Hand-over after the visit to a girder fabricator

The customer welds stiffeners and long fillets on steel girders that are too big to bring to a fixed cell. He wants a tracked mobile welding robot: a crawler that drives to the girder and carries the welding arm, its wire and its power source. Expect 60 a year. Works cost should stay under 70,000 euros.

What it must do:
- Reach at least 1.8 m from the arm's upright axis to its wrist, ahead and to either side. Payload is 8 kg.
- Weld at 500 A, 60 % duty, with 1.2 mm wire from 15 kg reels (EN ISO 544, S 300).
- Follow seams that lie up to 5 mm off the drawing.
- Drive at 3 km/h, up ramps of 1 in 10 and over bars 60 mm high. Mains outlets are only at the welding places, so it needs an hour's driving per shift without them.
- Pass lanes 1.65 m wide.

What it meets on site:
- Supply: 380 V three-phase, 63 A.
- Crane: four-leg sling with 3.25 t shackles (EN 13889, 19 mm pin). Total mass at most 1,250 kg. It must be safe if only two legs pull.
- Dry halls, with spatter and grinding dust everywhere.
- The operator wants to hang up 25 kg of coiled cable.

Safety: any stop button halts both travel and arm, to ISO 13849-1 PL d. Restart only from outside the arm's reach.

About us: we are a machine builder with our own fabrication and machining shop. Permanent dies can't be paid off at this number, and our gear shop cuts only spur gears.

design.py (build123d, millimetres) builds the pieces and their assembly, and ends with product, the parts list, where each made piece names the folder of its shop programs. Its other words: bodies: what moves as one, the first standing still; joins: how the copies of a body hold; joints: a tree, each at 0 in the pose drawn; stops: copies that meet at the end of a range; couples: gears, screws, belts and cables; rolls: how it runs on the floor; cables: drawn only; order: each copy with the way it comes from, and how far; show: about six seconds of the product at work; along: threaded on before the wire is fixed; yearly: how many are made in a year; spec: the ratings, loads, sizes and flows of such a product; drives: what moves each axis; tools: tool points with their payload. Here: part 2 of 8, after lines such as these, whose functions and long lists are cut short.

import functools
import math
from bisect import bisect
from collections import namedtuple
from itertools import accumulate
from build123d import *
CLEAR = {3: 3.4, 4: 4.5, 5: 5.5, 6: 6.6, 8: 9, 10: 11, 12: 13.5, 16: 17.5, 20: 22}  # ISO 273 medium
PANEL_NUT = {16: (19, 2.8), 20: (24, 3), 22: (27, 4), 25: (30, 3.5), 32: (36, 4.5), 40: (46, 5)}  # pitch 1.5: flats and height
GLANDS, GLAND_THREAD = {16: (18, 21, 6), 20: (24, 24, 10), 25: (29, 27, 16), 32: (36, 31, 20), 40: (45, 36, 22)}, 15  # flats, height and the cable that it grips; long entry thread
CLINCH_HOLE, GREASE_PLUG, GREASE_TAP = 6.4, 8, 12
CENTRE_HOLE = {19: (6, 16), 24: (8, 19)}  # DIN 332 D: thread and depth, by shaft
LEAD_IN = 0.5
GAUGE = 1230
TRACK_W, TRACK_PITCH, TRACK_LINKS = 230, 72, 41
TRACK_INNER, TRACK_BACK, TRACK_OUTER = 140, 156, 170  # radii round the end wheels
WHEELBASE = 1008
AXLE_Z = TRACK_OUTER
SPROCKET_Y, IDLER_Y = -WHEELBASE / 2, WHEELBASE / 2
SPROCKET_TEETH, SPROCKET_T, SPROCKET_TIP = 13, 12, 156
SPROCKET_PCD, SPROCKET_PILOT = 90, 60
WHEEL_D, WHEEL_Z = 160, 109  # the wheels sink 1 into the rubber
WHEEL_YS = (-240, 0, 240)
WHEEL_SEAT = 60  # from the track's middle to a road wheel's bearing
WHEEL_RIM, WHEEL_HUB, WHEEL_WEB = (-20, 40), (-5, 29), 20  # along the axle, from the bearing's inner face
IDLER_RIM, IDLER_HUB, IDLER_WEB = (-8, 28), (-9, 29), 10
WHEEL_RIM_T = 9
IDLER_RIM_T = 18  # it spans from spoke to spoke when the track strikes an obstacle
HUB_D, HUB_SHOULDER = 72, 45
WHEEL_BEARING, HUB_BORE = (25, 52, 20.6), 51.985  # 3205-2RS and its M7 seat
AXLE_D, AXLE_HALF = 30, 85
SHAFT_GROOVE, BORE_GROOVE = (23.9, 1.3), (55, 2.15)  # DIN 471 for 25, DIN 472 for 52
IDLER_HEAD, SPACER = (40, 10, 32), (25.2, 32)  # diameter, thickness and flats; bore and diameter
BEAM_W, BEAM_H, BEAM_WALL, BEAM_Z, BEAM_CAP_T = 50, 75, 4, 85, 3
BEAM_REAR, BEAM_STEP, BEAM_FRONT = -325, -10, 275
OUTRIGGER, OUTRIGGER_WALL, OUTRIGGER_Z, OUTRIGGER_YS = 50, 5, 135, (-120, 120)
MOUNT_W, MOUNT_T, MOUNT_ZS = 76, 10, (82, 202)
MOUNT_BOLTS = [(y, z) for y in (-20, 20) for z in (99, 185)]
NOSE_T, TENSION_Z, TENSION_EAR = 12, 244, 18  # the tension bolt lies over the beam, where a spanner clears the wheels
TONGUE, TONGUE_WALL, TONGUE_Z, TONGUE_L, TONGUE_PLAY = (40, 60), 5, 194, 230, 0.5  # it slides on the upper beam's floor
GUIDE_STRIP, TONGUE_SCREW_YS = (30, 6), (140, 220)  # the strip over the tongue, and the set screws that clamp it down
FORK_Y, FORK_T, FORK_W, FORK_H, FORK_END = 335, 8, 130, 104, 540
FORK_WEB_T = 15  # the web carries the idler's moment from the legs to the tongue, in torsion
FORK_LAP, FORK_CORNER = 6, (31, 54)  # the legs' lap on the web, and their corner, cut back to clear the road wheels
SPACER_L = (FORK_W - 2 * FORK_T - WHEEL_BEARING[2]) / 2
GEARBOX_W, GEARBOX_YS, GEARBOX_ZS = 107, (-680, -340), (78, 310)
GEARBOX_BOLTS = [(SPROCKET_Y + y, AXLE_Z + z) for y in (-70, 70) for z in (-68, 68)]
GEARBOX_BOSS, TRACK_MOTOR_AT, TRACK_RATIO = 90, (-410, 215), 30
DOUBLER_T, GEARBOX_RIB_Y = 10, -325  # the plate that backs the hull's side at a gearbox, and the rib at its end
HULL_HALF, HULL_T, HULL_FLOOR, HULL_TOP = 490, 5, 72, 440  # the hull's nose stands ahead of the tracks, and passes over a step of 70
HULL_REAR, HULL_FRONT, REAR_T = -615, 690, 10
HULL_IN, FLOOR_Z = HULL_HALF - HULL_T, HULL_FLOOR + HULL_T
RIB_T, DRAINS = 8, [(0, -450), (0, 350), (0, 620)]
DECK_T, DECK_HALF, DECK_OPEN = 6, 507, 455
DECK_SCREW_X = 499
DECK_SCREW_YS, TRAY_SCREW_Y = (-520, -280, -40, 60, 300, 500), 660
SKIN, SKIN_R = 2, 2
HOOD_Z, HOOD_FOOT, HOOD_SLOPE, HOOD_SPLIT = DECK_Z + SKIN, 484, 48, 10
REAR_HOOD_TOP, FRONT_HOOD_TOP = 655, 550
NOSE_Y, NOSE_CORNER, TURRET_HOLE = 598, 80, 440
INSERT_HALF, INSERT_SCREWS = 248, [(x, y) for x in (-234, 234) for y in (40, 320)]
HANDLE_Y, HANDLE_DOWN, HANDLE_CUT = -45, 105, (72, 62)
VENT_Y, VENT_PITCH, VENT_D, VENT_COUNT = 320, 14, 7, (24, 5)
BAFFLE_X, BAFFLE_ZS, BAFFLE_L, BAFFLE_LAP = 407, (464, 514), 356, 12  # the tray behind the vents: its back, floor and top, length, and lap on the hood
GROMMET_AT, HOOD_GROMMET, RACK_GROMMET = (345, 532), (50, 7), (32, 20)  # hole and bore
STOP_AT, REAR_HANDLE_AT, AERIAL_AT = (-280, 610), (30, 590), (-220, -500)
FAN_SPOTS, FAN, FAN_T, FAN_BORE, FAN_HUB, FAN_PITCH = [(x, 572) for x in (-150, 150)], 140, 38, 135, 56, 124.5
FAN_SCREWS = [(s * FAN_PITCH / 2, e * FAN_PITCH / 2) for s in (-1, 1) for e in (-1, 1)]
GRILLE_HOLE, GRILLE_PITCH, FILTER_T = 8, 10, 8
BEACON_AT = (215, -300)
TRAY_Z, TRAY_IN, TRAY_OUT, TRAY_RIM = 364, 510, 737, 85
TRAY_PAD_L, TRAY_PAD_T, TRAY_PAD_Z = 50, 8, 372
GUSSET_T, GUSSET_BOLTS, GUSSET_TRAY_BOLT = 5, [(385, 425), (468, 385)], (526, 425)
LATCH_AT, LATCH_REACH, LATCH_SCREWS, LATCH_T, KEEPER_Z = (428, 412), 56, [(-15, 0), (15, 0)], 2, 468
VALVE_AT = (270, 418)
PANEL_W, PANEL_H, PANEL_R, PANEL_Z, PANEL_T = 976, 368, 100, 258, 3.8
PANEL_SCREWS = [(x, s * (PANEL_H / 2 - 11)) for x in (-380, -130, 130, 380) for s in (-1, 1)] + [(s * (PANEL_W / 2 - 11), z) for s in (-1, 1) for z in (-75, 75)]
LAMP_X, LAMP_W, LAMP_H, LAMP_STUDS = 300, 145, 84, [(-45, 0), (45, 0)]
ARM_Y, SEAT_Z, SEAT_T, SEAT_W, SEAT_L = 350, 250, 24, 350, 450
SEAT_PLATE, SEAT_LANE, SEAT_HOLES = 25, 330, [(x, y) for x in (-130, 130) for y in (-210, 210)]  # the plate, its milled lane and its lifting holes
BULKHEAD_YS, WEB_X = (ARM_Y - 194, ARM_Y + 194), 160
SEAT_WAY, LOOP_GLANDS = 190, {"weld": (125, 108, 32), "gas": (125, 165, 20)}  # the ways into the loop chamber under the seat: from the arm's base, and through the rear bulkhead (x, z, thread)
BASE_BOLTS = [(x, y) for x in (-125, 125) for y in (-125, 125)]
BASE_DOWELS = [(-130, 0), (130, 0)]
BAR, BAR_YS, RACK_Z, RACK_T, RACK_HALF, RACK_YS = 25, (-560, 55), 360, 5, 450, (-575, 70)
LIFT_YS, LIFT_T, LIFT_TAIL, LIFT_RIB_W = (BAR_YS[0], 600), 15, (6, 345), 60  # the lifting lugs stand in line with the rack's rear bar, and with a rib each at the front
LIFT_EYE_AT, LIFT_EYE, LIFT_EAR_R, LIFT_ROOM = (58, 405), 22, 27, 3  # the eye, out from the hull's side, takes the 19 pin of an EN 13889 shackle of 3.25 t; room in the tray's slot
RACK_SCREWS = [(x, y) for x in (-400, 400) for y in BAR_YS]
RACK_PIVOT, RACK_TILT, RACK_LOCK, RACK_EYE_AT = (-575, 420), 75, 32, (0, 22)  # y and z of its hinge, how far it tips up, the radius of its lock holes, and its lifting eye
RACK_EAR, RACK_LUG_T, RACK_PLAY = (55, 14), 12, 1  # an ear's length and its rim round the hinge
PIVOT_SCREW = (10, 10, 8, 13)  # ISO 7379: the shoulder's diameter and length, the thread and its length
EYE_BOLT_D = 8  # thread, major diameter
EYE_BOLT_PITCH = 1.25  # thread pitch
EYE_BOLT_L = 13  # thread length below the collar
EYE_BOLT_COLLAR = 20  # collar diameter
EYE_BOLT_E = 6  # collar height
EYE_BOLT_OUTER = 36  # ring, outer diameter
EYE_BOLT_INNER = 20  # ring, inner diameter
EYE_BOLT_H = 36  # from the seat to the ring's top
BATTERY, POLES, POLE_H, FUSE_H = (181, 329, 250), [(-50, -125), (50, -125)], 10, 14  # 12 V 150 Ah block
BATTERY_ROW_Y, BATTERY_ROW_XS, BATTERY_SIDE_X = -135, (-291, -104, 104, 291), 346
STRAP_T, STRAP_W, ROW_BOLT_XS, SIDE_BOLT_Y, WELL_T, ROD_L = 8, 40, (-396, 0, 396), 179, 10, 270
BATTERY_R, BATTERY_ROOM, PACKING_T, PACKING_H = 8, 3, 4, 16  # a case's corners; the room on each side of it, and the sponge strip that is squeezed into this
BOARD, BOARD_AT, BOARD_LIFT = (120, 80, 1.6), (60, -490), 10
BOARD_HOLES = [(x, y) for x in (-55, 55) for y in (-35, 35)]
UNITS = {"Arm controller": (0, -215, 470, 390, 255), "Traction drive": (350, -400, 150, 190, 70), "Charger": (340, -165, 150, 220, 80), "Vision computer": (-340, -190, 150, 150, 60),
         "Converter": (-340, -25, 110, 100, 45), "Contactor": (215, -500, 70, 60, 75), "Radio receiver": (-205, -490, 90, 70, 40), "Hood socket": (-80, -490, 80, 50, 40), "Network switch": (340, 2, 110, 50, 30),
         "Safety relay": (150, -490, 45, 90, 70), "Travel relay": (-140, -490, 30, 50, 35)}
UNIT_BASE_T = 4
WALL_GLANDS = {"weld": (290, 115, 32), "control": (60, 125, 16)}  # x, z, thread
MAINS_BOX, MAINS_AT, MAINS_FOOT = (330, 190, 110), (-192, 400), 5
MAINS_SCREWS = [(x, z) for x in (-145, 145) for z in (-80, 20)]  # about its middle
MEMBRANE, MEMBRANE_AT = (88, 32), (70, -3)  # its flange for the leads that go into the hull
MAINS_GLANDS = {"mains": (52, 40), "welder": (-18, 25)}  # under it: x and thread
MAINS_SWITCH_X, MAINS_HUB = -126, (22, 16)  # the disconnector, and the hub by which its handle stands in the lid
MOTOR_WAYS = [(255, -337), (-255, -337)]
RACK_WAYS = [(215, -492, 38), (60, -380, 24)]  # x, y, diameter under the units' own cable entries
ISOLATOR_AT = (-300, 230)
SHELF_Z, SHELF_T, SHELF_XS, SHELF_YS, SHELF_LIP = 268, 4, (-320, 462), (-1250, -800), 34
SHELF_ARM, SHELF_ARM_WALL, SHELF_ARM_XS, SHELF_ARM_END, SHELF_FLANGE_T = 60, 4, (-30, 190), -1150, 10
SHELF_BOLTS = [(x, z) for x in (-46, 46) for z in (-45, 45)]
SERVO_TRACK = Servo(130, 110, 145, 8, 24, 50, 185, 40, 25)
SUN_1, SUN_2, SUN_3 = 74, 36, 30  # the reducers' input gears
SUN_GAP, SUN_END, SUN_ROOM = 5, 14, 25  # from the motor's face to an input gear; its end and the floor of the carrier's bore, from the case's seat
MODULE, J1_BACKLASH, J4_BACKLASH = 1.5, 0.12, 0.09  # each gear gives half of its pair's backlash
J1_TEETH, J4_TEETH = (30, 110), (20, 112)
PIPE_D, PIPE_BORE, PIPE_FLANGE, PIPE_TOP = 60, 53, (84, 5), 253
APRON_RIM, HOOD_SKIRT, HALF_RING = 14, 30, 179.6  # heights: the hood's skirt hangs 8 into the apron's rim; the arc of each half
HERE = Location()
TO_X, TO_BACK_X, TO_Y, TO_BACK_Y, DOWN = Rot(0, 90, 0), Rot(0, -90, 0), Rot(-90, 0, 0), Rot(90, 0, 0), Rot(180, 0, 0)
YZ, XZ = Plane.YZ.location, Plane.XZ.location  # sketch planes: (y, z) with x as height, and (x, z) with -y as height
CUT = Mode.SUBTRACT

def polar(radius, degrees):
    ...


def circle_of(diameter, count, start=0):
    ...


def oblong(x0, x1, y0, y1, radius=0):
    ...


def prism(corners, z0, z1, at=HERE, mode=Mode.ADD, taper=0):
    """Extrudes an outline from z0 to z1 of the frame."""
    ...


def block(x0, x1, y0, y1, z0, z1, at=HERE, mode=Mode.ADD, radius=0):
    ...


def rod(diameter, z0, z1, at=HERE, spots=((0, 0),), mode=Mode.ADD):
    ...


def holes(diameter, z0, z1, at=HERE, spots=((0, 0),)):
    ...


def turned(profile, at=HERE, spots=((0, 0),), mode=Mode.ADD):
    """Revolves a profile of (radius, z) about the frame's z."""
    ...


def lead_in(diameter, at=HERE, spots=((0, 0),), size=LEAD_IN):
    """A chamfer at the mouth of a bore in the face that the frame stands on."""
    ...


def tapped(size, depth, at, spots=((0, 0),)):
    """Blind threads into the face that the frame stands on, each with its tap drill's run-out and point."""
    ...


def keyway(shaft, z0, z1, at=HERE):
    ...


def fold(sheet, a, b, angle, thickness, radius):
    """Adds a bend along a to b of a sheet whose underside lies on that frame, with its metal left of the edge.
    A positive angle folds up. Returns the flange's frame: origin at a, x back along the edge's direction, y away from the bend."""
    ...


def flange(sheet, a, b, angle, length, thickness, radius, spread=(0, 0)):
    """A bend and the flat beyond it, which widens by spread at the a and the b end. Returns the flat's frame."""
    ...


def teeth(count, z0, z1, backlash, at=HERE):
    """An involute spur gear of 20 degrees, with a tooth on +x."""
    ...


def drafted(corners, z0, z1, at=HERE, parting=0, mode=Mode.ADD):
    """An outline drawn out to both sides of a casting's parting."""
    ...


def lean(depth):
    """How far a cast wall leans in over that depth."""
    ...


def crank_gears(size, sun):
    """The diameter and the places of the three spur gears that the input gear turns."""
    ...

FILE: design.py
def make_crank_gear(size, sun):
    with BuildPart() as gear:
        rod(crank_gears(size, sun)[0], 3 - size.seat, 11.5 - size.seat)
        rod(12, 0.5 - size.seat, 14)
    return gear.part


def make_input_gear(servo, sun, stand):
    """A draw bolt holds it on the end of the motor's keyed shaft; stand is the motor face's distance from the case's seat."""
    with BuildPart() as gear:
        rod(sun, SUN_GAP - stand, SUN_END)
        holes(servo.shaft, -stand, servo.reach - stand)
        keyway(servo.shaft, -stand, servo.reach - stand)
        lead_in(servo.shaft, Pos(0, 0, SUN_GAP - stand) * DOWN)
        holes(CLEAR[CENTRE_HOLE[servo.shaft][0]], -stand, SUN_END)
    return gear.part


def make_centre_gear():
    with BuildPart() as gear:
        teeth(J1_TEETH[1], -46, -32, J1_BACKLASH)
        rod(SUN_1, -32, 30)
        rod(SUN_1 + 6, 18, 26)
        holes(PIPE_D + 3, -46, 30)
    return gear.part


# ---------------------------------------------------------------- running gear
def track_frames(shift=0.0):
    """A frame at each link of the track, on its inner face: x across, y along it, z outward."""
    radius = TRACK_PITCH * SPROCKET_TEETH / math.tau
    arc, frames = math.pi * radius, []
    for k in range(TRACK_LINKS):
        s = ((k + shift) * TRACK_PITCH + arc / 2) % (2 * arc + 2 * WHEELBASE)
        half, s = divmod(s, arc + WHEELBASE)
        frames.append(Rot(180 * half, 0, 0) * Pos(0, SPROCKET_Y + max(s - arc, 0), 0) * Rot(math.degrees(min(s, arc) / radius), 0, 0) * Pos(0, 0, TRACK_INNER))
    return frames


def make_track():
    """Rubber track 230 x 72 x 41."""
    half, high = TRACK_W / 2, TRACK_OUTER - TRACK_INNER
    with BuildPart() as lug:
        prism([(15, -20), (48, -20), (68, -8), (half, -8), (half, 26), (62, 26), (42, 16), (15, 16)], 8, high)
    with BuildPart() as horn:
        prism([(-20, 5), (20, 5), (9, -22), (-9, -22)], -7, 7, YZ)
    with BuildPart() as track:
        with BuildSketch(Plane.YZ):
            SlotCenterToCenter(WHEELBASE, 2 * TRACK_BACK)
        extrude(amount=half, both=True)
        with Locations(*track_frames(0.5), *[f * Rot(0, 0, 180) for f in track_frames(0.5)]):
            add(lug.part)
        with BuildSketch(Plane.YZ):
            SlotCenterToCenter(WHEELBASE, 2 * TRACK_OUTER)
            SlotCenterToCenter(WHEELBASE, 2 * TRACK_INNER, mode=CUT)
        extrude(amount=half + 1, both=True, mode=Mode.INTERSECT)
        with Locations(*[f * Pos(x, 0, 0) for f in track_frames(0.5) for x in (-29, 29)]):
            add(horn.part)
        with Locations(*track_frames()):
            Box(20, 38, 50, mode=CUT)
    return track.part


def make_sprocket():
    with BuildPart() as sprocket:
        with BuildSketch():
            Circle(TRACK_INNER)
            with PolarLocations(0, SPROCKET_TEETH):
                Polygon((TRACK_INNER - 4, -13), (SPROCKET_TIP, -6), (SPROCKET_TIP, 6), (TRACK_INNER - 4, 13), align=None)
        extrude(amount=SPROCKET_T)
        holes(SPROCKET_PILOT, 0, SPROCKET_T)
        holes(CLEAR[12], 0, SPROCKET_T, spots=circle_of(SPROCKET_PCD, 6))
        holes(48, 0, SPROCKET_T, spots=circle_of(190, 6, 30))
    return sprocket.part


def wheel_casting(diameter, thick, rim, hub, web):
    """A six-spoked wheel, parted in the middle of its spokes."""
    r, inner, h = diameter / 2, diameter / 2 - thick, HUB_D / 2
    a, b, c, d = lean(rim[0] - web), lean(rim[1] - web), lean(hub[0] - web), lean(hub[1] - web)
    turned([(inner, web), (inner + a, rim[0]), (r - a, rim[0]), (r, web), (r - b, rim[1]), (inner + b, rim[1])])
    turned([(0, hub[0]), (h - c, hub[0]), (h, web), (h - d, hub[1]), (0, hub[1])])
    for k in range(6):
        drafted(oblong(h - 4, inner + 4, -r / 14 - 2, r / 14 + 2), web - 7, web + 7, Rot(0, 0, 60 * k), web)


def bearing_bore(hub):
    """The seat of a 3205 bearing, with its shoulder and a DIN 472 groove."""
    r, wide = HUB_BORE / 2, WHEEL_BEARING[2]
    turned([(0, hub[0]), (HUB_SHOULDER / 2, hub[0]), (HUB_SHOULDER / 2, 0), (r, 0), (r, wide), (BORE_GROOVE[0] / 2, wide), (BORE_GROOVE[0] / 2, wide + BORE_GROOVE[1]), (r, wide + BORE_GROOVE[1]),
            (r, hub[1] - LEAD_IN), (r + LEAD_IN, hub[1]), (0, hub[1])], mode=CUT)


def make_road_wheel():
    with BuildPart() as wheel:
        wheel_casting(WHEEL_D, WHEEL_RIM_T, WHEEL_RIM, WHEEL_HUB, WHEEL_WEB)
        bearing_bore(WHEEL_HUB)
    return wheel.part


def make_idler():
    with BuildPart() as idler:
        wheel_casting(2 * TRACK_INNER, IDLER_RIM_T, IDLER_RIM, IDLER_HUB, IDLER_WEB)
        bearing_bore(IDLER_HUB)
    return idler.part


def make_hub_cap():
    with BuildPart() as cap:
        turned([(24, 24), (25.7, 24), (26.7, 26), (26.7, WHEEL_HUB[1]), (28, WHEEL_HUB[1]), (28, 31), (20, 34), (0, 34), (0, 31), (24, 29)])
    return cap.part


def axle_profile():
    seat, clip = WHEEL_BEARING[0] / 2, WHEEL_SEAT + WHEEL_BEARING[2]
    return [(AXLE_D / 2, WHEEL_SEAT), (seat, WHEEL_SEAT), (seat, clip), (SHAFT_GROOVE[0] / 2, clip), (SHAFT_GROOVE[0] / 2, clip + SHAFT_GROOVE[1]), (seat, clip + SHAFT_GROOVE[1]), (seat, AXLE_HALF - 1), (seat - 1, AXLE_HALF), (0, AXLE_HALF)]


def make_wheel_axle():
    """Seats for two 3205 bearings, each with a DIN 471 groove."""
    with BuildPart() as axle:
        turned([(r, -z) for r, z in axle_profile()[::-1]] + axle_profile())
    return axle.part


def idler_axle_profile():
    seat, head = WHEEL_BEARING[0] / 2, IDLER_HEAD[0] / 2
    return [(8, FORK_W + 32), (10, FORK_W + 30), (10, FORK_W - 2), (seat - 1, FORK_W - 2), (seat, FORK_W - 3), (seat, 0), (head, 0)]


def make_idler_axle():
    """A headed pin with an M20 end."""
    head, thick, flats = IDLER_HEAD
    with BuildPart() as axle:
        turned([(0, idler_axle_profile()[0][1]), *idler_axle_profile(), (head / 2, 1 - thick), (head / 2 - 1, -thick), (0, -thick)])
        for side in (-1, 1):
            block(-head, head, side * flats / 2, side * head, -thick, 0, mode=CUT)
    return axle.part


def make_idler_spacer():
    with BuildPart() as spacer:
        inner, outer = SPACER[0] / 2, SPACER[1] / 2
        turned([(inner, 0), (outer - LEAD_IN, 0), (outer, LEAD_IN), (outer, SPACER_L - LEAD_IN), (outer - LEAD_IN, SPACER_L), (inner, SPACER_L)])
    return spacer.part


def box_tube(width, height, wall, length):
    block(-width / 2, width / 2, -height / 2, height / 2, 0, length, radius=1.5 * wall)
    block(wall - width / 2, width / 2 - wall, wall - height / 2, height / 2 - wall, 0, length, mode=CUT, radius=0.5 * wall)


def make_tube(width, height, wall, length):
    with BuildPart() as tube:
        box_tube(width, height, wall, length)
    return tube.part


def tongue_screws(height):
    """In the upper beam's coordinates, that far over its middle."""
    return [Pos(0, height, BEAM_FRONT - y) * TO_Y for y in TONGUE_SCREW_YS]


def make_upper_beam():
    with BuildPart() as beam:
        box_tube(BEAM_W, BEAM_H, BEAM_WALL, BEAM_FRONT - BEAM_STEP)
        for mouth in tongue_screws(BEAM_H / 2):
            holes(CLEAR[8], -BEAM_WALL, 0, mouth)
    return beam.part


def make_guide_strip():
    """Welded under the upper beam's roof, it guides the whole tongue, and its two set screws clamp that to the beam's floor."""
    width, thick = GUIDE_STRIP
    with BuildPart() as strip:
        block(-width / 2, width / 2, -thick / 2, thick / 2, 0, BEAM_FRONT - BEAM_STEP)
        for mouth in tongue_screws(thick / 2):
            holes(8, -thick, 0, mouth)
    return strip.part


def make_outrigger():
    return make_tube(OUTRIGGER, OUTRIGGER, OUTRIGGER_WALL, (GAUGE - BEAM_W) / 2 - HULL_HALF - MOUNT_T)


def make_lower_beam():
    with BuildPart() as beam:
        box_tube(BEAM_W, BEAM_H, BEAM_WALL, BEAM_FRONT - BEAM_REAR)
        holes(AXLE_D + 0.25, -BEAM_W, BEAM_W, YZ, [(WHEEL_Z - BEAM_Z - BEAM_H / 2, BEAM_FRONT - y) for y in WHEEL_YS])
    return beam.part


def make_beam_cap():
    with BuildPart() as cap:
        block(1 - BEAM_W / 2, BEAM_W / 2 - 1, 1 - BEAM_H / 2, BEAM_H / 2 - 1, 0, BEAM_CAP_T, radius=5)
        holes(5, 0, BEAM_CAP_T)  # vent
    return cap.part


def make_beam_nose():
    """Its window guides the fork's tongue, and its thread takes the tension bolt."""
    (x, z), middle = (size / 2 + TONGUE_PLAY for size in TONGUE), BEAM_Z + BEAM_H
    with BuildPart() as nose:
        block(-BEAM_W / 2 - 5, BEAM_W / 2 + 5, -BEAM_H - 5, TENSION_Z + TENSION_EAR - middle, 0, NOSE_T, radius=4)
        block(-x, x, -z, z, 0, NOSE_T, Pos(0, TONGUE_Z - middle), CUT, 5)
        holes(12, 0, NOSE_T, spots=[(0, TENSION_Z - middle)])
    return nose.part


def make_mount_plate():
    with BuildPart() as plate:
        block(-MOUNT_W / 2, MOUNT_W / 2, *MOUNT_ZS, 0, MOUNT_T, radius=5)
        holes(10, 0, MOUNT_T, spots=MOUNT_BOLTS)
    return plate.part


def make_fork_web():
    """It ends under the tongue, so that it runs back over the road wheels; the tension bolt pushes on its ear."""
    half, low, high, top = FORK_W / 2 - FORK_T, TONGUE_Z - TONGUE[1] / 2 - 4.5 - AXLE_Z, FORK_H / 2, TENSION_Z + TENSION_EAR - AXLE_Z
    with BuildPart() as web:
        prism([(-half, low, 3), (half, low, 3), (half, high + 6, 3), (BEAM_W / 2, top, 3), (-BEAM_W / 2, top, 3), (-half, high + 6, 3)], 0, FORK_WEB_T)
    return web.part


def make_fork_tongue():
    return make_tube(*TONGUE, TONGUE_WALL, TONGUE_L)


def make_fork_leg():
    back, front, half = FORK_Y - IDLER_Y - FORK_LAP, FORK_END - IDLER_Y, FORK_H / 2
    with BuildPart() as leg:
        prism([(back + FORK_CORNER[0], -half), (front, -half, 8), (front, half, 8), (back, half), (back, FORK_CORNER[1] - half)], 0, FORK_T)
        holes(WHEEL_BEARING[0] + 0.5, 0, FORK_T)
    return leg.part


def make_gearbox_case(side):
    """Parallel-shaft track gearbox in the hull's own coordinates; side is 1 on the right."""
    inner, seat, out = HULL_IN - GEARBOX_W, HULL_IN - DOUBLER_T, [(SPROCKET_Y, AXLE_Z)]
    with BuildPart() as case:
        block(*GEARBOX_YS, *GEARBOX_ZS, inner, HULL_IN, YZ, radius=26)
        block(HULL_REAR, GEARBOX_YS[1], *GEARBOX_ZS, seat, HULL_IN, YZ, CUT)
        block(GEARBOX_YS[0] - 7, HULL_REAR - 12, GEARBOX_ZS[0] - 7, GEARBOX_ZS[1] + 7, HULL_IN - 34, HULL_IN - 16, YZ, radius=22)
        rod(GEARBOX_BOSS, seat, GAUGE / 2 - 26, YZ, out)
        rod(22, 0, 7, Pos(inner + 32, GEARBOX_YS[0], 0) * XZ, [(0, 125), (0, 260)])  # oil plugs
        holes(164, inner + 14, inner + 58, YZ, out)
        holes(60.2, inner + 58, GAUGE / 2, YZ, out)
        holes(46.4, inner, inner + 58, YZ, [TRACK_MOTOR_AT])
        holes(52.4, inner + 19.8, inner + 50.2, YZ, [TRACK_MOTOR_AT])
        holes(SERVO_TRACK.spigot, inner, inner + 4, YZ, [TRACK_MOTOR_AT])
        holes(8, inner, inner + 13, YZ * Pos(*TRACK_MOTOR_AT), circle_of(SERVO_TRACK.pcd, 4, 45))
        holes(12, seat - 24, seat, YZ, GEARBOX_BOLTS)
        if side < 0:
            mirror(about=Plane.YZ, mode=Mode.REPLACE)
    return case.part


def make_gearbox_output():
    """z = 0 is the sprocket's seat."""
    deep = GAUGE / 2 - SPROCKET_T / 2 - HULL_IN + GEARBOX_W
    with BuildPart() as output:
        turned([(0, 14.2 - deep), (80.5, 14.2 - deep), (80.5, 57.8 - deep), (30, 57.8 - deep), (30, -19), (58, -19), (58, 0), (SPROCKET_PILOT / 2, 0), (SPROCKET_PILOT / 2, 9), (SPROCKET_PILOT / 2 - 1, 10), (0, 10)])
        holes(12, -19, 0, spots=circle_of(SPROCKET_PCD, 6))
    return output.part


def make_gearbox_input():
    with BuildPart() as shaft:
        rod(46, 4, 57.8)
        rod(52, 20, 50)
        holes(SERVO_TRACK.shaft, 4, SERVO_TRACK.reach + 1)
        keyway(SERVO_TRACK.shaft, 4, SERVO_TRACK.reach + 1)
    return shaft.part


# ---------------------------------------------------------------- hull
def make_tub():
    bend, half = 6, HULL_HALF - HULL_T - 6
    with BuildPart() as tub:
        floor = Pos(0, 0, HULL_FLOOR)
        block(-half, half, HULL_REAR, HULL_FRONT, 0, HULL_T, floor)
        flange(floor, (half, HULL_REAR), (half, HULL_FRONT), 90, HULL_TOP - FLOOR_Z - bend, HULL_T, bend)
        flange(floor, (-half, HULL_FRONT), (-half, HULL_REAR), 90, HULL_TOP - FLOOR_Z - bend, HULL_T, bend)
        holes(GEARBOX_BOSS + 2, -HULL_HALF, HULL_HALF, YZ, [(SPROCKET_Y, AXLE_Z)])
        block(HULL_REAR, SPROCKET_Y, AXLE_Z - GEARBOX_BOSS / 2 - 1, AXLE_Z + GEARBOX_BOSS / 2 + 1, -HULL_HALF, HULL_HALF, YZ, CUT)
        holes(CLEAR[12], -HULL_HALF, HULL_HALF, YZ, GEARBOX_BOLTS)
        holes(CLEAR[10], -HULL_HALF, HULL_HALF, YZ, [(at + y, z) for at in OUTRIGGER_YS for y, z in MOUNT_BOLTS])
        holes(12, 0, HULL_T, floor, DRAINS)
    return tub.part


def make_doubler():
    """Welded to the hull's side, its rear wall, the rack's bar and a rib, it takes the sprocket's overhung load; x runs forward."""
    half = GEARBOX_BOSS / 2 + 1
    with BuildPart() as plate:
        block(HULL_REAR + REAR_T, GEARBOX_RIB_Y - RIB_T / 2, FLOOR_Z + 6, RACK_Z - BAR, 0, DOUBLER_T)
        holes(2 * half, 0, DOUBLER_T, spots=[(SPROCKET_Y, AXLE_Z)])
        block(HULL_REAR, SPROCKET_Y, AXLE_Z - half, AXLE_Z + half, 0, DOUBLER_T, mode=CUT)
        holes(CLEAR[12], 0, DOUBLER_T, spots=GEARBOX_BOLTS)
    return plate.part


def make_side_rib():
    """It backs the hull's side at an outrigger or a gearbox; x runs inward from the wall."""
    with BuildPart() as rib:
        prism([(8, FLOOR_Z), (60, FLOOR_Z), (60, MOUNT_ZS[1] + 13, 20), (28, RACK_Z - 30, 20), (28, HULL_TOP), (0, HULL_TOP), (0, FLOOR_Z + 8)], -RIB_T / 2, RIB_T / 2)
    return rib.part


def make_lifting_lug():
    """Rated 1.2 t. It is welded to the hull's side and under the deck, and its ear lies in the tray, below the rim; x runs outward from the wall."""
    (x, z), shoulder = LIFT_EYE_AT, DECK_HALF - HULL_HALF
    low, high = z - LIFT_EAR_R, z + LIFT_EAR_R
    with BuildPart() as lug:
        prism([(0, LIFT_TAIL[1]), LIFT_TAIL, (shoulder, low, 8), (x, low), (x, high), (shoulder, high, 5), (shoulder, HULL_TOP), (0, HULL_TOP)], -LIFT_T / 2, LIFT_T / 2)
        rod(2 * LIFT_EAR_R, -LIFT_T / 2, LIFT_T / 2, spots=[LIFT_EYE_AT])
        holes(LIFT_EYE, -LIFT_T / 2, LIFT_T / 2, spots=[LIFT_EYE_AT])
    return lug.part


def make_lug_rib():
    """It leads a front lifting lug's moment into the floor and the deck; x runs inward from the wall."""
    with BuildPart() as rib:
        prism([(8, FLOOR_Z), (LIFT_RIB_W, FLOOR_Z), (LIFT_RIB_W, HULL_TOP), (0, HULL_TOP), (0, FLOOR_Z + 8)], -RIB_T / 2, RIB_T / 2)
    return rib.part


def make_tray_pad():
    """The tray's front end leans on it."""
    with BuildPart() as pad:
        block(0, TRAY_IN - HULL_HALF, -TRAY_PAD_L / 2, TRAY_PAD_L / 2, 0, TRAY_PAD_T, radius=2)
    return pad.part


def strap_bolts():
    return [(x, BATTERY_ROW_Y) for x in ROW_BOLT_XS] + [(s * BATTERY_SIDE_X, ARM_Y + e * SIDE_BOLT_Y) for s in (-1, 1) for e in (-1, 1)]


def wall_outline(top):
    return [(8 - HULL_IN, FLOOR_Z), (HULL_IN - 8, FLOOR_Z), (HULL_IN, FLOOR_Z + 8), (HULL_IN, top), (-HULL_IN, top), (-HULL_IN, FLOOR_Z + 8)]


def shelf_bolts():
    return [(at + x, SHELF_Z - SHELF_T - SHELF_ARM / 2 + z) for at in SHELF_ARM_XS for x, z in SHELF_BOLTS]


def membrane_outline(grow=0):
    (x, z), (half, high) = MEMBRANE_AT, (size / 2 + grow for size in MEMBRANE)
    return oblong(x - half, x + half, z - high, z + high, 7 + grow)


def make_rear_wall():
    notch, top = HULL_IN - GEARBOX_W - 3, GEARBOX_ZS[1] + 3
    with BuildPart() as wall:
        prism([(-notch, FLOOR_Z), (notch, FLOOR_Z), (notch, top), (HULL_IN, top), (HULL_IN, HULL_TOP), (-HULL_IN, HULL_TOP), (-HULL_IN, top), (-notch, top)], 0, REAR_T)
        holes(10, 0, REAR_T, spots=shelf_bolts())
        holes(8, 0, REAR_T, spots=[(s * x, z) for s in (-1, 1) for x, z in GUSSET_BOLTS])
        for x, z, thread in WALL_GLANDS.values():
            holes(thread + 0.5, 0, REAR_T, spots=[(x, z)])
        holes(22.5, 0, REAR_T, spots=[ISOLATOR_AT])
        holes(CLEAR[8], 0, REAR_T, Pos(*MAINS_AT), MAINS_SCREWS)
        prism(membrane_outline(1), 0, REAR_T, Pos(*MAINS_AT), CUT)
        holes(16, 0, REAR_T, spots=[VALVE_AT])
    return wall.part

def make_front_wall():
    with BuildPart() as wall:
        prism(wall_outline(HULL_TOP), 0, HULL_T)
        holes(5, 0, HULL_T, Pos(0, PANEL_Z), PANEL_SCREWS)
        for side in (-1, 1):
            holes(CLEAR[6], 0, HULL_T, Pos(side * LAMP_X, PANEL_Z), LAMP_STUDS)
            holes(16, 0, HULL_T, Pos(side * LAMP_X, PANEL_Z))
    return wall.part


def make_bulkhead():
    with BuildPart() as bulkhead:
        prism(wall_outline(SEAT_Z - SEAT_T), 0, HULL_T)
        block(-90, 90, FLOOR_Z + 35, FLOOR_Z + 115, 0, HULL_T, mode=CUT, radius=30)
        for x, z, thread in LOOP_GLANDS.values():
            holes(thread + 0.5, 0, HULL_T, spots=[(x, z)])
    return bulkhead.part


def make_seat_web():
    half = (BULKHEAD_YS[1] - BULKHEAD_YS[0] - HULL_T) / 2
    with BuildPart() as web:
        block(-half, half, FLOOR_Z, SEAT_Z - SEAT_T, 0, HULL_T)
        block(-110, 110, FLOOR_Z + 35, FLOOR_Z + 115, 0, HULL_T, mode=CUT, radius=30)
    return web.part


def make_arm_seat():
    with BuildPart() as seat:
        block(-SEAT_W / 2, SEAT_W / 2, -SEAT_L / 2, SEAT_L / 2, -SEAT_T, SEAT_PLATE - SEAT_T, radius=20)
        block(-SEAT_W, SEAT_W, -SEAT_LANE / 2, SEAT_LANE / 2, 0, SEAT_PLATE, mode=CUT)
        holes(CLEAR[8], -SEAT_T, SEAT_PLATE, spots=SEAT_HOLES)
        holes(SEAT_WAY, -SEAT_T, 0)
        holes(16, -SEAT_T, 0, spots=BASE_BOLTS)
        turned([(0, 0), (5, 0), (5, -17), (0, -20)], spots=BASE_DOWELS, mode=CUT)
    return seat.part


def make_deck():
    with BuildPart() as deck:
        block(-DECK_HALF, DECK_HALF, HULL_REAR, HULL_FRONT, 0, DECK_T)
        front, corner = HULL_FRONT - 30, 130
        prism([(-DECK_OPEN, HULL_REAR + 22, 10), (DECK_OPEN, HULL_REAR + 22, 10), (DECK_OPEN, front - corner), (DECK_OPEN - corner, front), (corner - DECK_OPEN, front), (-DECK_OPEN, front - corner)], 0, DECK_T, mode=CUT)
        holes(6, 0, DECK_T, spots=deck_screws() + deck_screws([TRAY_SCREW_Y]))
    return deck.part


def deck_screws(ys=DECK_SCREW_YS):
    return [(s * DECK_SCREW_X, y) for s in (-1, 1) for y in ys]


def make_rack_bar():
    with BuildPart() as bar:
        block(-BAR / 2, BAR / 2, -BAR / 2, BAR / 2, 0, 2 * HULL_IN)
        tapped(6, 12, Pos(0, BAR / 2, HULL_IN) * TO_Y, [(0, x) for x, y in RACK_SCREWS if y == BAR_YS[0]])
    return bar.part


def unit_screws(name):
    """The screws in a unit's base, about its middle: four in the large units, two in the small."""
    _, _, width, length, _ = UNITS[name]
    return [(s * (width / 2 - 12), e * (length / 2 + 7)) for s in (-1, 1) for e in (-1, 1) if s == e or length > 150]


def unit_spots(name):
    x, y = UNITS[name][:2]
    return [(x, y), (-x, y)] if name == "Traction drive" else [(x, y)]


def rack_lock(angle):
    """A lock hole's y and z, that far round the rack's hinge."""
    return tuple(a + b for a, b in zip(RACK_PIVOT, polar(RACK_LOCK, angle)))


def make_rack():
    """It hangs by two ears at its rear edge, and tips up off the batteries with its units wired."""
    (rear, front), (length, rim), (y, z), take = RACK_YS, RACK_EAR, RACK_PIVOT, 2 * RACK_T
    half, side = RACK_HALF - take, Pos(0, 0, -RACK_Z) * YZ
    ear = [(rear, RACK_Z + take), (rear + length, RACK_Z + take), (rear + length, z - rim), (y + rim, z + rim), (y - rim, z + rim, rim - 2), (y - rim, z - 2 * rim), (rear, RACK_Z + take + 8)]
    with BuildPart() as rack:
        prism([(-half, rear), (half, rear), (half, front, 10), (-half, front, 10)], 0, RACK_T)
        for s in (-1, 1):
            fold(HERE, *((s * half, rear), (s * half, rear + length))[::s], 90, RACK_T, RACK_T)
            prism(ear, s * (RACK_HALF - RACK_T), s * RACK_HALF, side)
        holes(CLEAR[PIVOT_SCREW[0]], -RACK_HALF, RACK_HALF, side, [RACK_PIVOT])
        holes(CLEAR[6], -RACK_HALF, RACK_HALF, side, [rack_lock(-RACK_TILT)])
        for way_x, way_y, diameter in RACK_WAYS:
            holes(diameter, 0, RACK_T, spots=[(way_x, way_y)])
        holes(RACK_GROMMET[0], 0, RACK_T, spots=MOTOR_WAYS)
        holes(CLEAR[6], 0, RACK_T, spots=RACK_SCREWS)
        holes(CLEAR[8], 0, RACK_T, spots=[RACK_EYE_AT])
        holes(5, 0, RACK_T, spots=[(x + u, y + v) for name in UNITS for x, y in unit_spots(name) for u, v in unit_screws(name)])
        holes(3, 0, RACK_T, Pos(*BOARD_AT), BOARD_HOLES)
    return rack.part


def make_rack_lug():
    """It carries the rack's hinge; one of the rack's own screws, put through the ear into its small thread, locks the rack up."""
    with BuildPart() as lug:
        front = rack_lock(0)[0] + RACK_EAR[1]
        prism([(HULL_REAR + REAR_T, RACK_Z), (front, RACK_Z, 8), (front, HULL_TOP - 4, 8), (HULL_REAR + REAR_T, HULL_TOP - 4)], 0, RACK_LUG_T)
        holes(PIVOT_SCREW[2], 0, RACK_LUG_T, spots=[RACK_PIVOT])
        holes(6, 0, RACK_LUG_T, spots=[rack_lock(0)])
    return lug.part


def make_pivot_screw():
    """ISO 7379; its shoulder seats on z = 0."""
    d, length, thread, reach = PIVOT_SCREW
    with BuildPart() as screw:
        turned([(0, -reach), (thread / 2 - 0.75, -reach), (thread / 2, 0.75 - reach), (thread / 2, -2.8), (3.1, -2.8), (3.1, 0), (d / 2, 0), (d / 2, length), (8, length), (8, length + 6.4), (7.4, length + 7), (0, length + 7)])
        prism(circle_of(5.8, 6), length + 2.8, length + 7, mode=CUT)
    return screw.part


def make_eye_bolt_bolt():
    wire = (EYE_BOLT_OUTER - EYE_BOLT_INNER) / 2
    middle = EYE_BOLT_H - EYE_BOLT_OUTER / 2
    with BuildPart() as bolt:
        Cylinder(EYE_BOLT_D / 2, EYE_BOLT_L, align=(Align.CENTER, Align.CENTER, Align.MAX))
        chamfer(bolt.faces().sort_by(Axis.Z)[0].edges(), EYE_BOLT_PITCH * 0.6)
        # the collar rises as a cone into the ring
        Cylinder(EYE_BOLT_COLLAR / 2, 0.45 * EYE_BOLT_E, align=(Align.CENTER, Align.CENTER, Align.MIN))
        with Locations((0, 0, 0.45 * EYE_BOLT_E)):
            Cone(0.49 * EYE_BOLT_COLLAR, 0.28 * wire, 0.55 * EYE_BOLT_E, align=(Align.CENTER, Align.CENTER, Align.MIN))
        with Locations(Location((0, 0, middle), (90, 0, 0))):
            Torus(EYE_BOLT_OUTER / 2 - wire / 2, wire / 2)
    return bolt.part


def make_unit(name):
    """A boxed unit on a base plate, with cooling ribs on its lid."""
    _, _, width, length, height = UNITS[name]
    with BuildPart() as unit:
        block(-width / 2, width / 2, -length / 2 - 14, length / 2 + 14, 0, UNIT_BASE_T, radius=3)
        block(-width / 2, width / 2, -length / 2, length / 2, UNIT_BASE_T, height, radius=3)
        with Locations((0, 0, height)), GridLocations(width / 8, 1, 7, 1):
            Box(width / 16, length - 16, 10, mode=CUT)
        holes(CLEAR[5], 0, UNIT_BASE_T, spots=unit_screws(name))
    return unit.part


def make_stop_board():
    with BuildPart() as board:
        block(-BOARD[0] / 2, BOARD[0] / 2, -BOARD[1] / 2, BOARD[1] / 2, 0, BOARD[2])
        holes(3.2, 0, BOARD[2], spots=BOARD_HOLES)
    return board.part


def make_battery():
    width, length, height = BATTERY
    with BuildPart() as battery:
        block(-width / 2, width / 2, -length / 2, length / 2, 0, height, radius=BATTERY_R)
        rod(18, height, height + POLE_H, spots=POLES)
        holes(8, height + POLE_H - 20, height + POLE_H, spots=POLES)
    return battery.part


def make_pole_fuse():
    """A twin holder: one fuse for the isolator's lead, one for the charger's."""
    with BuildPart() as fuse:
        block(-11, 11, -11, 20, 0, FUSE_H, radius=3)
        block(-23, 23, 14, 36, 0, FUSE_H, radius=3)
        holes(CLEAR[8], 0, FUSE_H)
    return fuse.part


def make_earth_stud():
    """ISO 13918 PT M6 x 12."""
    with BuildPart() as stud:
        turned([(0, 0), (3.75, 0), (3.75, 1), (3, 1), (3, 11.6), (2.6, 12), (0, 12)])
    return stud.part


def make_earth_tag():
    """Ring terminal M6 for 16 mm2; its wire leaves along +x."""
    with BuildPart() as tag:
        rod(12, 0, 1)
        block(0, 14, -4, 4, 0, 1)
        rod(8.4, 13, 26.5, YZ, [(0, 4.4)])
        holes(6.4, 0, 1)
    return tag.part


def battery_outline(grow, first=0, last=0):
    """Round a battery, or those from first to last, grown by that much."""
    x, y = BATTERY[0] / 2 + grow, BATTERY[1] / 2 + grow
    return oblong(first - x, last + x, -y, y, BATTERY_R + grow)


def make_battery_well(windows, half_width, half_length, rods):
    """A frame on the hull's floor, with a window for each battery or pair, and threads for the strap's rods."""
    with BuildPart() as well:
        block(-half_width, half_width, -half_length, half_length, 0, WELL_T, radius=8)
        for first, last in windows:
            prism(battery_outline(BATTERY_ROOM, first, last), 0, WELL_T, mode=CUT)
        holes(8, 0, WELL_T, spots=rods)
    return well.part


def make_battery_packing():
    """It takes up the scatter and the swelling of a battery's case; its wedge edge stands over the well and leads the battery in."""
    with BuildPart() as packing:
        prism(battery_outline(BATTERY_ROOM), 0, PACKING_H)
        prism(battery_outline(BATTERY_ROOM - PACKING_T), 0, PACKING_H, mode=CUT)
        prism(battery_outline(BATTERY_ROOM - PACKING_T), WELL_T, PACKING_H, mode=CUT, taper=-20)
    return packing.part


def make_row_well():
    return make_battery_well([BATTERY_ROW_XS[:2], BATTERY_ROW_XS[2:]], ROW_BOLT_XS[-1] + 14, BATTERY[1] / 2 + 16, [(x, 0) for x in ROW_BOLT_XS])


def make_side_well():
    return make_battery_well([(0, 0)], BATTERY[0] / 2 + 16, SIDE_BOLT_Y + 12, [(0, -SIDE_BOLT_Y), (0, SIDE_BOLT_Y)])


def make_strap(rods):
    with BuildPart() as strap:
        block(rods[0] - 14, rods[-1] + 14, -STRAP_W / 2, STRAP_W / 2, 0, STRAP_T, radius=5)
        holes(CLEAR[8], 0, STRAP_T, spots=[(x, 0) for x in rods])
    return strap.part


def hood_sizes(top):
    """Half the flat of a hood's top, the flat of its slope, and what the bend at its foot takes from the flats beside it."""
    slope = math.radians(HOOD_SLOPE)
    outer, inner = (SKIN + SKIN_R) * math.tan(slope / 2), SKIN_R * math.tan(slope / 2)
    drop = top - HOOD_Z - SKIN
    return HOOD_FOOT - drop / math.tan(slope) - outer, drop / math.sin(slope) - outer - inner, inner


def hood_side(top, side, y0, y1, spread=0):
    """A hood's slope from y0 to y1 with its screwing flange, longer at the front by spread. Returns the slope's frame."""
    half, length, inner = hood_sizes(top)
    a, b = ((half, y0), (half, y1)) if side > 0 else ((-half, y1), (-half, y0))
    spreads = (0, spread)[::side]
    slope = flange(Pos(0, 0, top - SKIN), a, b, -HOOD_SLOPE, length, SKIN, SKIN_R, spreads)
    flange(slope, (spreads[0], length), (y0 - y1 - spreads[1], length), HOOD_SLOPE, DECK_HALF + 1 - HOOD_FOOT - inner, SKIN, SKIN_R)
    return slope


def on_slope(top, side, y, down):
    """A frame on the outside of a hood's slope, that far down from its top edge: x along the vehicle, z outward."""
    edge = HOOD_FOOT - (top - HOOD_Z - SKIN) / math.tan(math.radians(HOOD_SLOPE))
    return Pos(side * edge, y, top) * Rot(0, side * HOOD_SLOPE, 0) * Pos(side * down, 0, 0) * Rot(0, 0, 90)


def make_rear_hood():
    half = hood_sizes(REAR_HOOD_TOP)[0]
    with BuildPart() as hood:
        block(-half, half, HULL_REAR, HOOD_SPLIT, REAR_HOOD_TOP - SKIN, REAR_HOOD_TOP)
        for side in (-1, 1):
            hood_side(REAR_HOOD_TOP, side, HULL_REAR, HOOD_SPLIT)
            block(-HANDLE_CUT[0] / 2, HANDLE_CUT[0] / 2, -HANDLE_CUT[1] / 2, HANDLE_CUT[1] / 2, -SKIN - 1, 1, on_slope(REAR_HOOD_TOP, side, HANDLE_Y, HANDLE_DOWN), CUT, 10)
        holes(CLEAR[6], HOOD_Z, HOOD_Z + SKIN, spots=[p for p in deck_screws() if p[1] < HOOD_SPLIT])
        holes(CLEAR[5], REAR_HOOD_TOP - SKIN, REAR_HOOD_TOP, Pos(*BEACON_AT), circle_of(60, 3))
        holes(14, REAR_HOOD_TOP - SKIN, REAR_HOOD_TOP, Pos(*BEACON_AT))
        holes(16.5, REAR_HOOD_TOP - SKIN, REAR_HOOD_TOP, Pos(*AERIAL_AT))
    return hood.part


def hood_inside(z):
    """Half the width between a hood's slopes, at that height."""
    slope = math.radians(HOOD_SLOPE)
    return HOOD_FOOT - (z - HOOD_Z - SKIN) / math.tan(slope) - SKIN / math.sin(slope)


def hood_end(bottom):
    """The outline that fits under the rear hood, down to that height."""
    top = REAR_HOOD_TOP - SKIN
    prism([(-hood_inside(bottom), bottom), (hood_inside(bottom), bottom), (hood_inside(top), top, 3), (-hood_inside(top), top, 3)], 0, SKIN)


def make_hood_back():
    with BuildPart() as plate:
        hood_end(HOOD_Z + 3)
        holes(HOOD_GROMMET[0], 0, SKIN, spots=[GROMMET_AT])
        holes(22.3, 0, SKIN, spots=[STOP_AT])
        block(-HANDLE_CUT[0] / 2, HANDLE_CUT[0] / 2, -HANDLE_CUT[1] / 2, HANDLE_CUT[1] / 2, 0, SKIN, Pos(*REAR_HANDLE_AT), CUT, 10)
        holes(CLEAR[4], 0, SKIN, spots=[(s * LATCH_AT[0] + x, KEEPER_Z) for s in (-1, 1) for x, _ in LATCH_SCREWS])
        steps = [k * GRILLE_PITCH for k in range(-6, 7)]
        for spot in FAN_SPOTS:
            holes(GRILLE_HOLE, 0, SKIN, Pos(*spot), [(x, y) for x in steps for y in steps if 2 * math.hypot(x, y) < FAN_BORE - GRILLE_HOLE])
            holes(CLEAR[4], 0, SKIN, Pos(*spot), FAN_SCREWS)
    return plate.part


def make_fan_filter():
    """A dust mat in its frame."""
    with BuildPart() as frame:
        block(-FAN / 2, FAN / 2, -FAN / 2, FAN / 2, 0, FILTER_T, radius=6)
        holes(FAN_BORE, 0, 2)
        holes(FAN_BORE, FILTER_T - 2, FILTER_T)
        holes(4.3, 0, FILTER_T, spots=FAN_SCREWS)
    return frame.part


def make_fan_frame():
    """z = 0 is its inlet face."""
    with BuildPart() as frame:
        block(-FAN / 2, FAN / 2, -FAN / 2, FAN / 2, 0, FAN_T, radius=6)
        holes(FAN_BORE, 0, FAN_T)
        holes(4.3, 0, FAN_T, spots=FAN_SCREWS)
        rod(FAN_HUB, 0, 3.4)
        for turn in (45, 135):
            block(-FAN / 2, FAN / 2, -2, 2, 0, 3.4, Rot(0, 0, turn))
        turned([(0, 0), (6, 0), (6, 12), (9, 12), (9, 18), (0, 18)])
    return frame.part


def make_fan_rotor():
    with BuildPart() as rotor:
        turned([(6.1, 4), (FAN_HUB / 2, 4), (FAN_HUB / 2, FAN_T - 1, 3), (0, FAN_T - 1), (0, 18.1), (9.1, 18.1), (9.1, 11.9), (6.1, 11.9)])
        for k in range(7):
            block(FAN_HUB / 2 - 6, FAN_BORE / 2 - 3, -18, 18, -0.75, 0.75, Rot(0, 0, 360 * k / 7) * Pos(0, 0, 20) * Rot(45, 0, 0))
    return rotor.part


def make_hood_step():
    with BuildPart() as plate:
        hood_end(FRONT_HOOD_TOP)
    return plate.part


def make_front_hood():
    """The turret's opening runs out to its rear edge, so that it slides off forward with the arm in place."""
    half, length, _ = hood_sizes(FRONT_HOOD_TOP)
    rear, corner, relief = HOOD_SPLIT + 1, NOSE_Y - NOSE_CORNER, 2
    spread = length * math.cos(math.radians(HOOD_SLOPE)) * math.tan(math.pi / 8)
    top, skew = Pos(0, 0, FRONT_HOOD_TOP - SKIN), relief / math.sqrt(2)
    with BuildPart() as hood:
        prism([(-half, rear), (half, rear), (half, corner), (half - NOSE_CORNER, NOSE_Y), (NOSE_CORNER - half, NOSE_Y), (-half, corner)], 0, SKIN, top)
        flange(top, (half - NOSE_CORNER - relief, NOSE_Y), (NOSE_CORNER + relief - half, NOSE_Y), -HOOD_SLOPE, length, SKIN, SKIN_R, (spread + relief, spread + relief))
        for side in (-1, 1):
            hood_side(FRONT_HOOD_TOP, side, rear, corner - relief, spread + relief)
            a, b = ((side * (half - skew), corner + skew), (side * (half - NOSE_CORNER + skew), NOSE_Y - skew))[::side]
            flange(top, a, b, -HOOD_SLOPE, length - 2, SKIN, SKIN_R, (spread + 1, spread + 1))
            with Locations(on_slope(FRONT_HOOD_TOP, side, VENT_Y, 75)), GridLocations(VENT_PITCH, VENT_PITCH, *VENT_COUNT):
                Cylinder(VENT_D / 2, 3 * SKIN, mode=CUT)
        holes(TURRET_HOLE, 0, SKIN, top, [(0, ARM_Y)])
        block(-TURRET_HOLE / 2 - 1, TURRET_HOLE / 2 + 1, HOOD_SPLIT, ARM_Y, 0, SKIN, top, CUT)
        holes(CLINCH_HOLE, 0, SKIN, top, INSERT_SCREWS)
        holes(CLEAR[6], HOOD_Z, HOOD_Z + SKIN, spots=[p for p in deck_screws() if p[1] > HOOD_SPLIT])
    return hood.part


def make_hood_insert():
    """It closes the front hood behind the turret."""
    with BuildPart() as insert:
        block(-INSERT_HALF, INSERT_HALF, HOOD_SPLIT + 1, ARM_Y - 10, 0, SKIN, radius=6)
        holes(TURRET_HOLE, 0, SKIN, spots=[(0, ARM_Y)])
        holes(CLEAR[5], 0, SKIN, spots=INSERT_SCREWS)
    return insert.part


def make_vent_baffle():
    """A tray behind one slope's vents: spatter and dust that fall in stay on its floor, and the air goes over its back wall."""
    (low, high), take, half = BAFFLE_ZS, SKIN + SKIN_R, BAFFLE_L / 2
    back, front, wall = BAFFLE_X + take, hood_inside(low + SKIN) - take * math.tan(math.radians(HOOD_SLOPE / 2)), high - low - take
    with BuildPart() as baffle:
        floor = Pos(0, 0, low)
        block(back, front, -half, half, 0, SKIN, floor)
        flange(floor, (back, half - 1), (back, 1 - half), 90, wall, SKIN, SKIN_R)
        flange(floor, (front, 1 - half), (front, half - 1), -HOOD_SLOPE, BAFFLE_LAP, SKIN, SKIN_R)
        for side in (-1, 1):
            a, b = ((front - 1, side * half), (back + 1, side * half))[::side]
            flange(floor, a, b, 90, wall, SKIN, SKIN_R, (hood_inside(high) - front, 0)[::side])
    return baffle.part


def make_half_ring(radius, height):
    """A rolled strip; the radius is that of its outside."""
    with BuildPart() as ring:
        with BuildSketch(Plane.XZ), Locations((radius - SKIN / 2, height / 2)):
            Rectangle(SKIN, height)
        revolve(axis=Axis.Z, revolution_arc=HALF_RING)
    return ring.part


def make_hood_skirt():
    return make_half_ring(TURRET_HOLE / 2, HOOD_SKIRT)


def make_handle():
    """Snap-in recessed pull."""
    x, y = HANDLE_CUT[0] / 2, HANDLE_CUT[1] / 2
    with BuildPart() as handle:
        block(-x - 5, x + 5, -y - 5, y + 5, 0, 2, radius=14)
        block(0.2 - x, x - 0.2, 0.2 - y, y - 0.2, -20, 0, radius=10)
        block(-12, 12, -y - 0.5, y + 0.5, -SKIN - 3, -SKIN)
        block(1.6 - x, x - 1.6, 1.6 - y, y - 1.6, -18, 2, mode=CUT, radius=9)
    return handle.part


def make_beacon_base():
    with BuildPart() as base:
        turned([(0, 0), (48, 0), (48, 34), (44, 44), (38, 44), (38, 40), (41, 40), (41, 36), (0, 36)])
        holes(5, 0, 14, spots=circle_of(60, 3))
    return base.part


def make_beacon_lens():
    with BuildPart() as lens:
        turned([(0, 36), (41, 36), (41, 40), (38, 40), (38, 44), (43, 44), (41, 150, 32), (0, 150)])
    return lens.part


def make_stop_button():
    """22 mm mushroom button with two NC contacts; M22 x 1.5."""
    with BuildPart() as button:
        turned([(0, -47), (9.5, -47), (9.5, -14), (11, -13), (11, 0), (14.75, 0), (14.75, 11), (8, 11), (8, 20), (0, 20)])
    return button.part


def make_stop_head():
    with BuildPart() as head:
        turned([(0, 20), (12, 20), (20, 27), (20, 39, 7), (0, 39)])
    return head.part


def make_aerial():
    """A stub aerial on an M16 x 1.5 stud, through which its lead leaves."""
    with BuildPart() as aerial:
        turned([(0, -14), (8, -14), (8, 0), (19, 0), (19, 10), (13, 16), (10, 80, 8), (0, 80)])
    return aerial.part


LATCH_BAR_Z = 11  # the loop's height over the gusset


def make_latch():
    """A toggle latch, shut past its centre; its loop points along +y."""
    with BuildPart() as latch:
        block(-21, 21, -13, 13, 0, LATCH_T, radius=3)
        prism([(-10, LATCH_T), (12, LATCH_T), (12, 18, 5), (-20, 20, 5), (-38, 24), (-38, 18), (-14, 9)], -6, 6, YZ)
        rod(8, -10, 10, YZ, [(-6, LATCH_BAR_Z + 1)])
        block(-10, 10, -6, LATCH_REACH + 2, LATCH_BAR_Z - 2, LATCH_BAR_Z + 2, radius=3)
        block(-6, 6, 14, LATCH_REACH - 2, LATCH_BAR_Z - 2, LATCH_BAR_Z + 2, mode=CUT)
        holes(CLEAR[5], 0, LATCH_T, spots=LATCH_SCREWS)
    return latch.part


def make_latch_grip():
    with BuildPart() as grip:
        prism([(-38, 17), (-38, 25), (-85, 33, 3), (-85, 25, 3)], -7, 7, YZ)
    return grip.part


def make_latch_keeper():
    """The hook on the hood; z = 0 is the hood's back, which stands behind the gusset's face."""
    seat, bar = LATCH_AT[1] + LATCH_REACH - 2 - KEEPER_Z, LATCH_BAR_Z + GUSSET_T + 1
    with BuildPart() as keeper:
        block(-21, 21, -8, 8, 0, LATCH_T, radius=3)
        prism([(seat - 5, LATCH_T), (seat, LATCH_T), (seat, bar + 2.2), (seat + 4, bar + 2.2), (seat + 4, bar + 5), (seat - 5, bar + 5, 4)], -5, 5, YZ)
        holes(CLEAR[4], 0, LATCH_T, spots=LATCH_SCREWS)
    return keeper.part


def make_gland(thread):
    """A metric cable gland, tightened on its cable."""
    flats, height, bore = GLANDS[thread]
    with BuildPart() as gland:
        prism(circle_of(flats / math.cos(math.pi / 6), 6), 0, height / 4)
        turned([(0, -GLAND_THREAD), (thread / 2, -GLAND_THREAD), (thread / 2, 0), (flats / 2 - 0.5, 0), (flats / 2 - 0.5, height - 4), (flats / 2 - 3, height), (0, height)])
        holes(bore, -GLAND_THREAD, height)
    return gland.part


def make_lock_nut(thread):
    with BuildPart() as nut:
        flats, height = PANEL_NUT[thread]
        prism(circle_of(flats / math.cos(math.pi / 6), 6), 0, height)
        holes(thread, 0, height)
    return nut.part


def mains_entry(name):
    """A gland's seat under the mains box."""
    return Pos(MAINS_GLANDS[name][0], -MAINS_BOX[1] / 2, MAINS_FOOT + MAINS_BOX[2] / 2) * TO_BACK_Y


def make_mains_box():
    """z = 0 is the hull's rear wall. The breakers lie behind a flap in its lid."""
    (x, y, _), front = (size / 2 for size in MAINS_BOX), MAINS_FOOT + MAINS_BOX[2]
    with BuildPart() as box:
        block(-x, x, -y, y, MAINS_FOOT, front - 26, radius=8)
        block(1 - x, x - 1, 1 - y, y - 1, front - 26, front - 25, radius=7)  # the lid's seam
        block(-x, x, -y, y, front - 25, front, radius=8)
        holes(12, front - 3, front, spots=[(s * (x - 12), e * (y - 12)) for s in (-1, 1) for e in (-1, 1)])  # the lid's screws
        block(MAINS_SWITCH_X + 34, x - 8, -42, 42, front, front + 10, radius=4)  # flap
        block(MAINS_SWITCH_X - 30, MAINS_SWITCH_X + 30, -30, 30, front, front + 6, radius=4)  # the disconnector's plate
        holes(MAINS_HUB[0], front + 6 - MAINS_HUB[1], front + 6, spots=[(MAINS_SWITCH_X, 0)])
        rod(20, 0, MAINS_FOOT, spots=MAINS_SCREWS)
        holes(8, 0, 14, spots=MAINS_SCREWS)
        prism(membrane_outline(), -REAR_T - 2, MAINS_FOOT)
        for name, (_, thread) in MAINS_GLANDS.items():
            holes(thread, -GLAND_THREAD - 3, 0, mains_entry(name))
    return box.part


def make_mains_handle():
    """The disconnector's handle, with a hole for a padlock."""
    with BuildPart() as handle:
        rod(MAINS_HUB[0], -MAINS_HUB[1], 0)
        rod(48, 0, 6)
        block(-7, 7, -27, 27, 6, 28, radius=5)
        holes(8, -7, 7, YZ, [(-16, 17)])
    return handle.part


def make_isolator():
    """M22 x 1.5."""
    with BuildPart() as switch:
        turned([(0, -REAR_T - 42), (28, -REAR_T - 42), (28, -REAR_T), (11, -REAR_T), (11, 12), (0, 12)])
        holes(10, 0, 12)
    return switch.part


def make_isolator_key():
    with BuildPart() as handle:
        block(-28, 28, -7, 7, 12, 34, radius=5)
        rod(10, 0, 12)
    return handle.part


def make_gas_valve():
    with BuildPart() as valve:
        rod(16, -REAR_T - 6, 0)
        prism(circle_of(28, 6), 0, 44)
        rod(20, 0, 30, Pos(0, 0, 28) * TO_X)
    return valve.part


def make_gas_lever():
    with BuildPart() as lever:
        block(-100, 8, -7, 7, 44, 50, Rot(0, 0, 68), radius=5)
    return lever.part
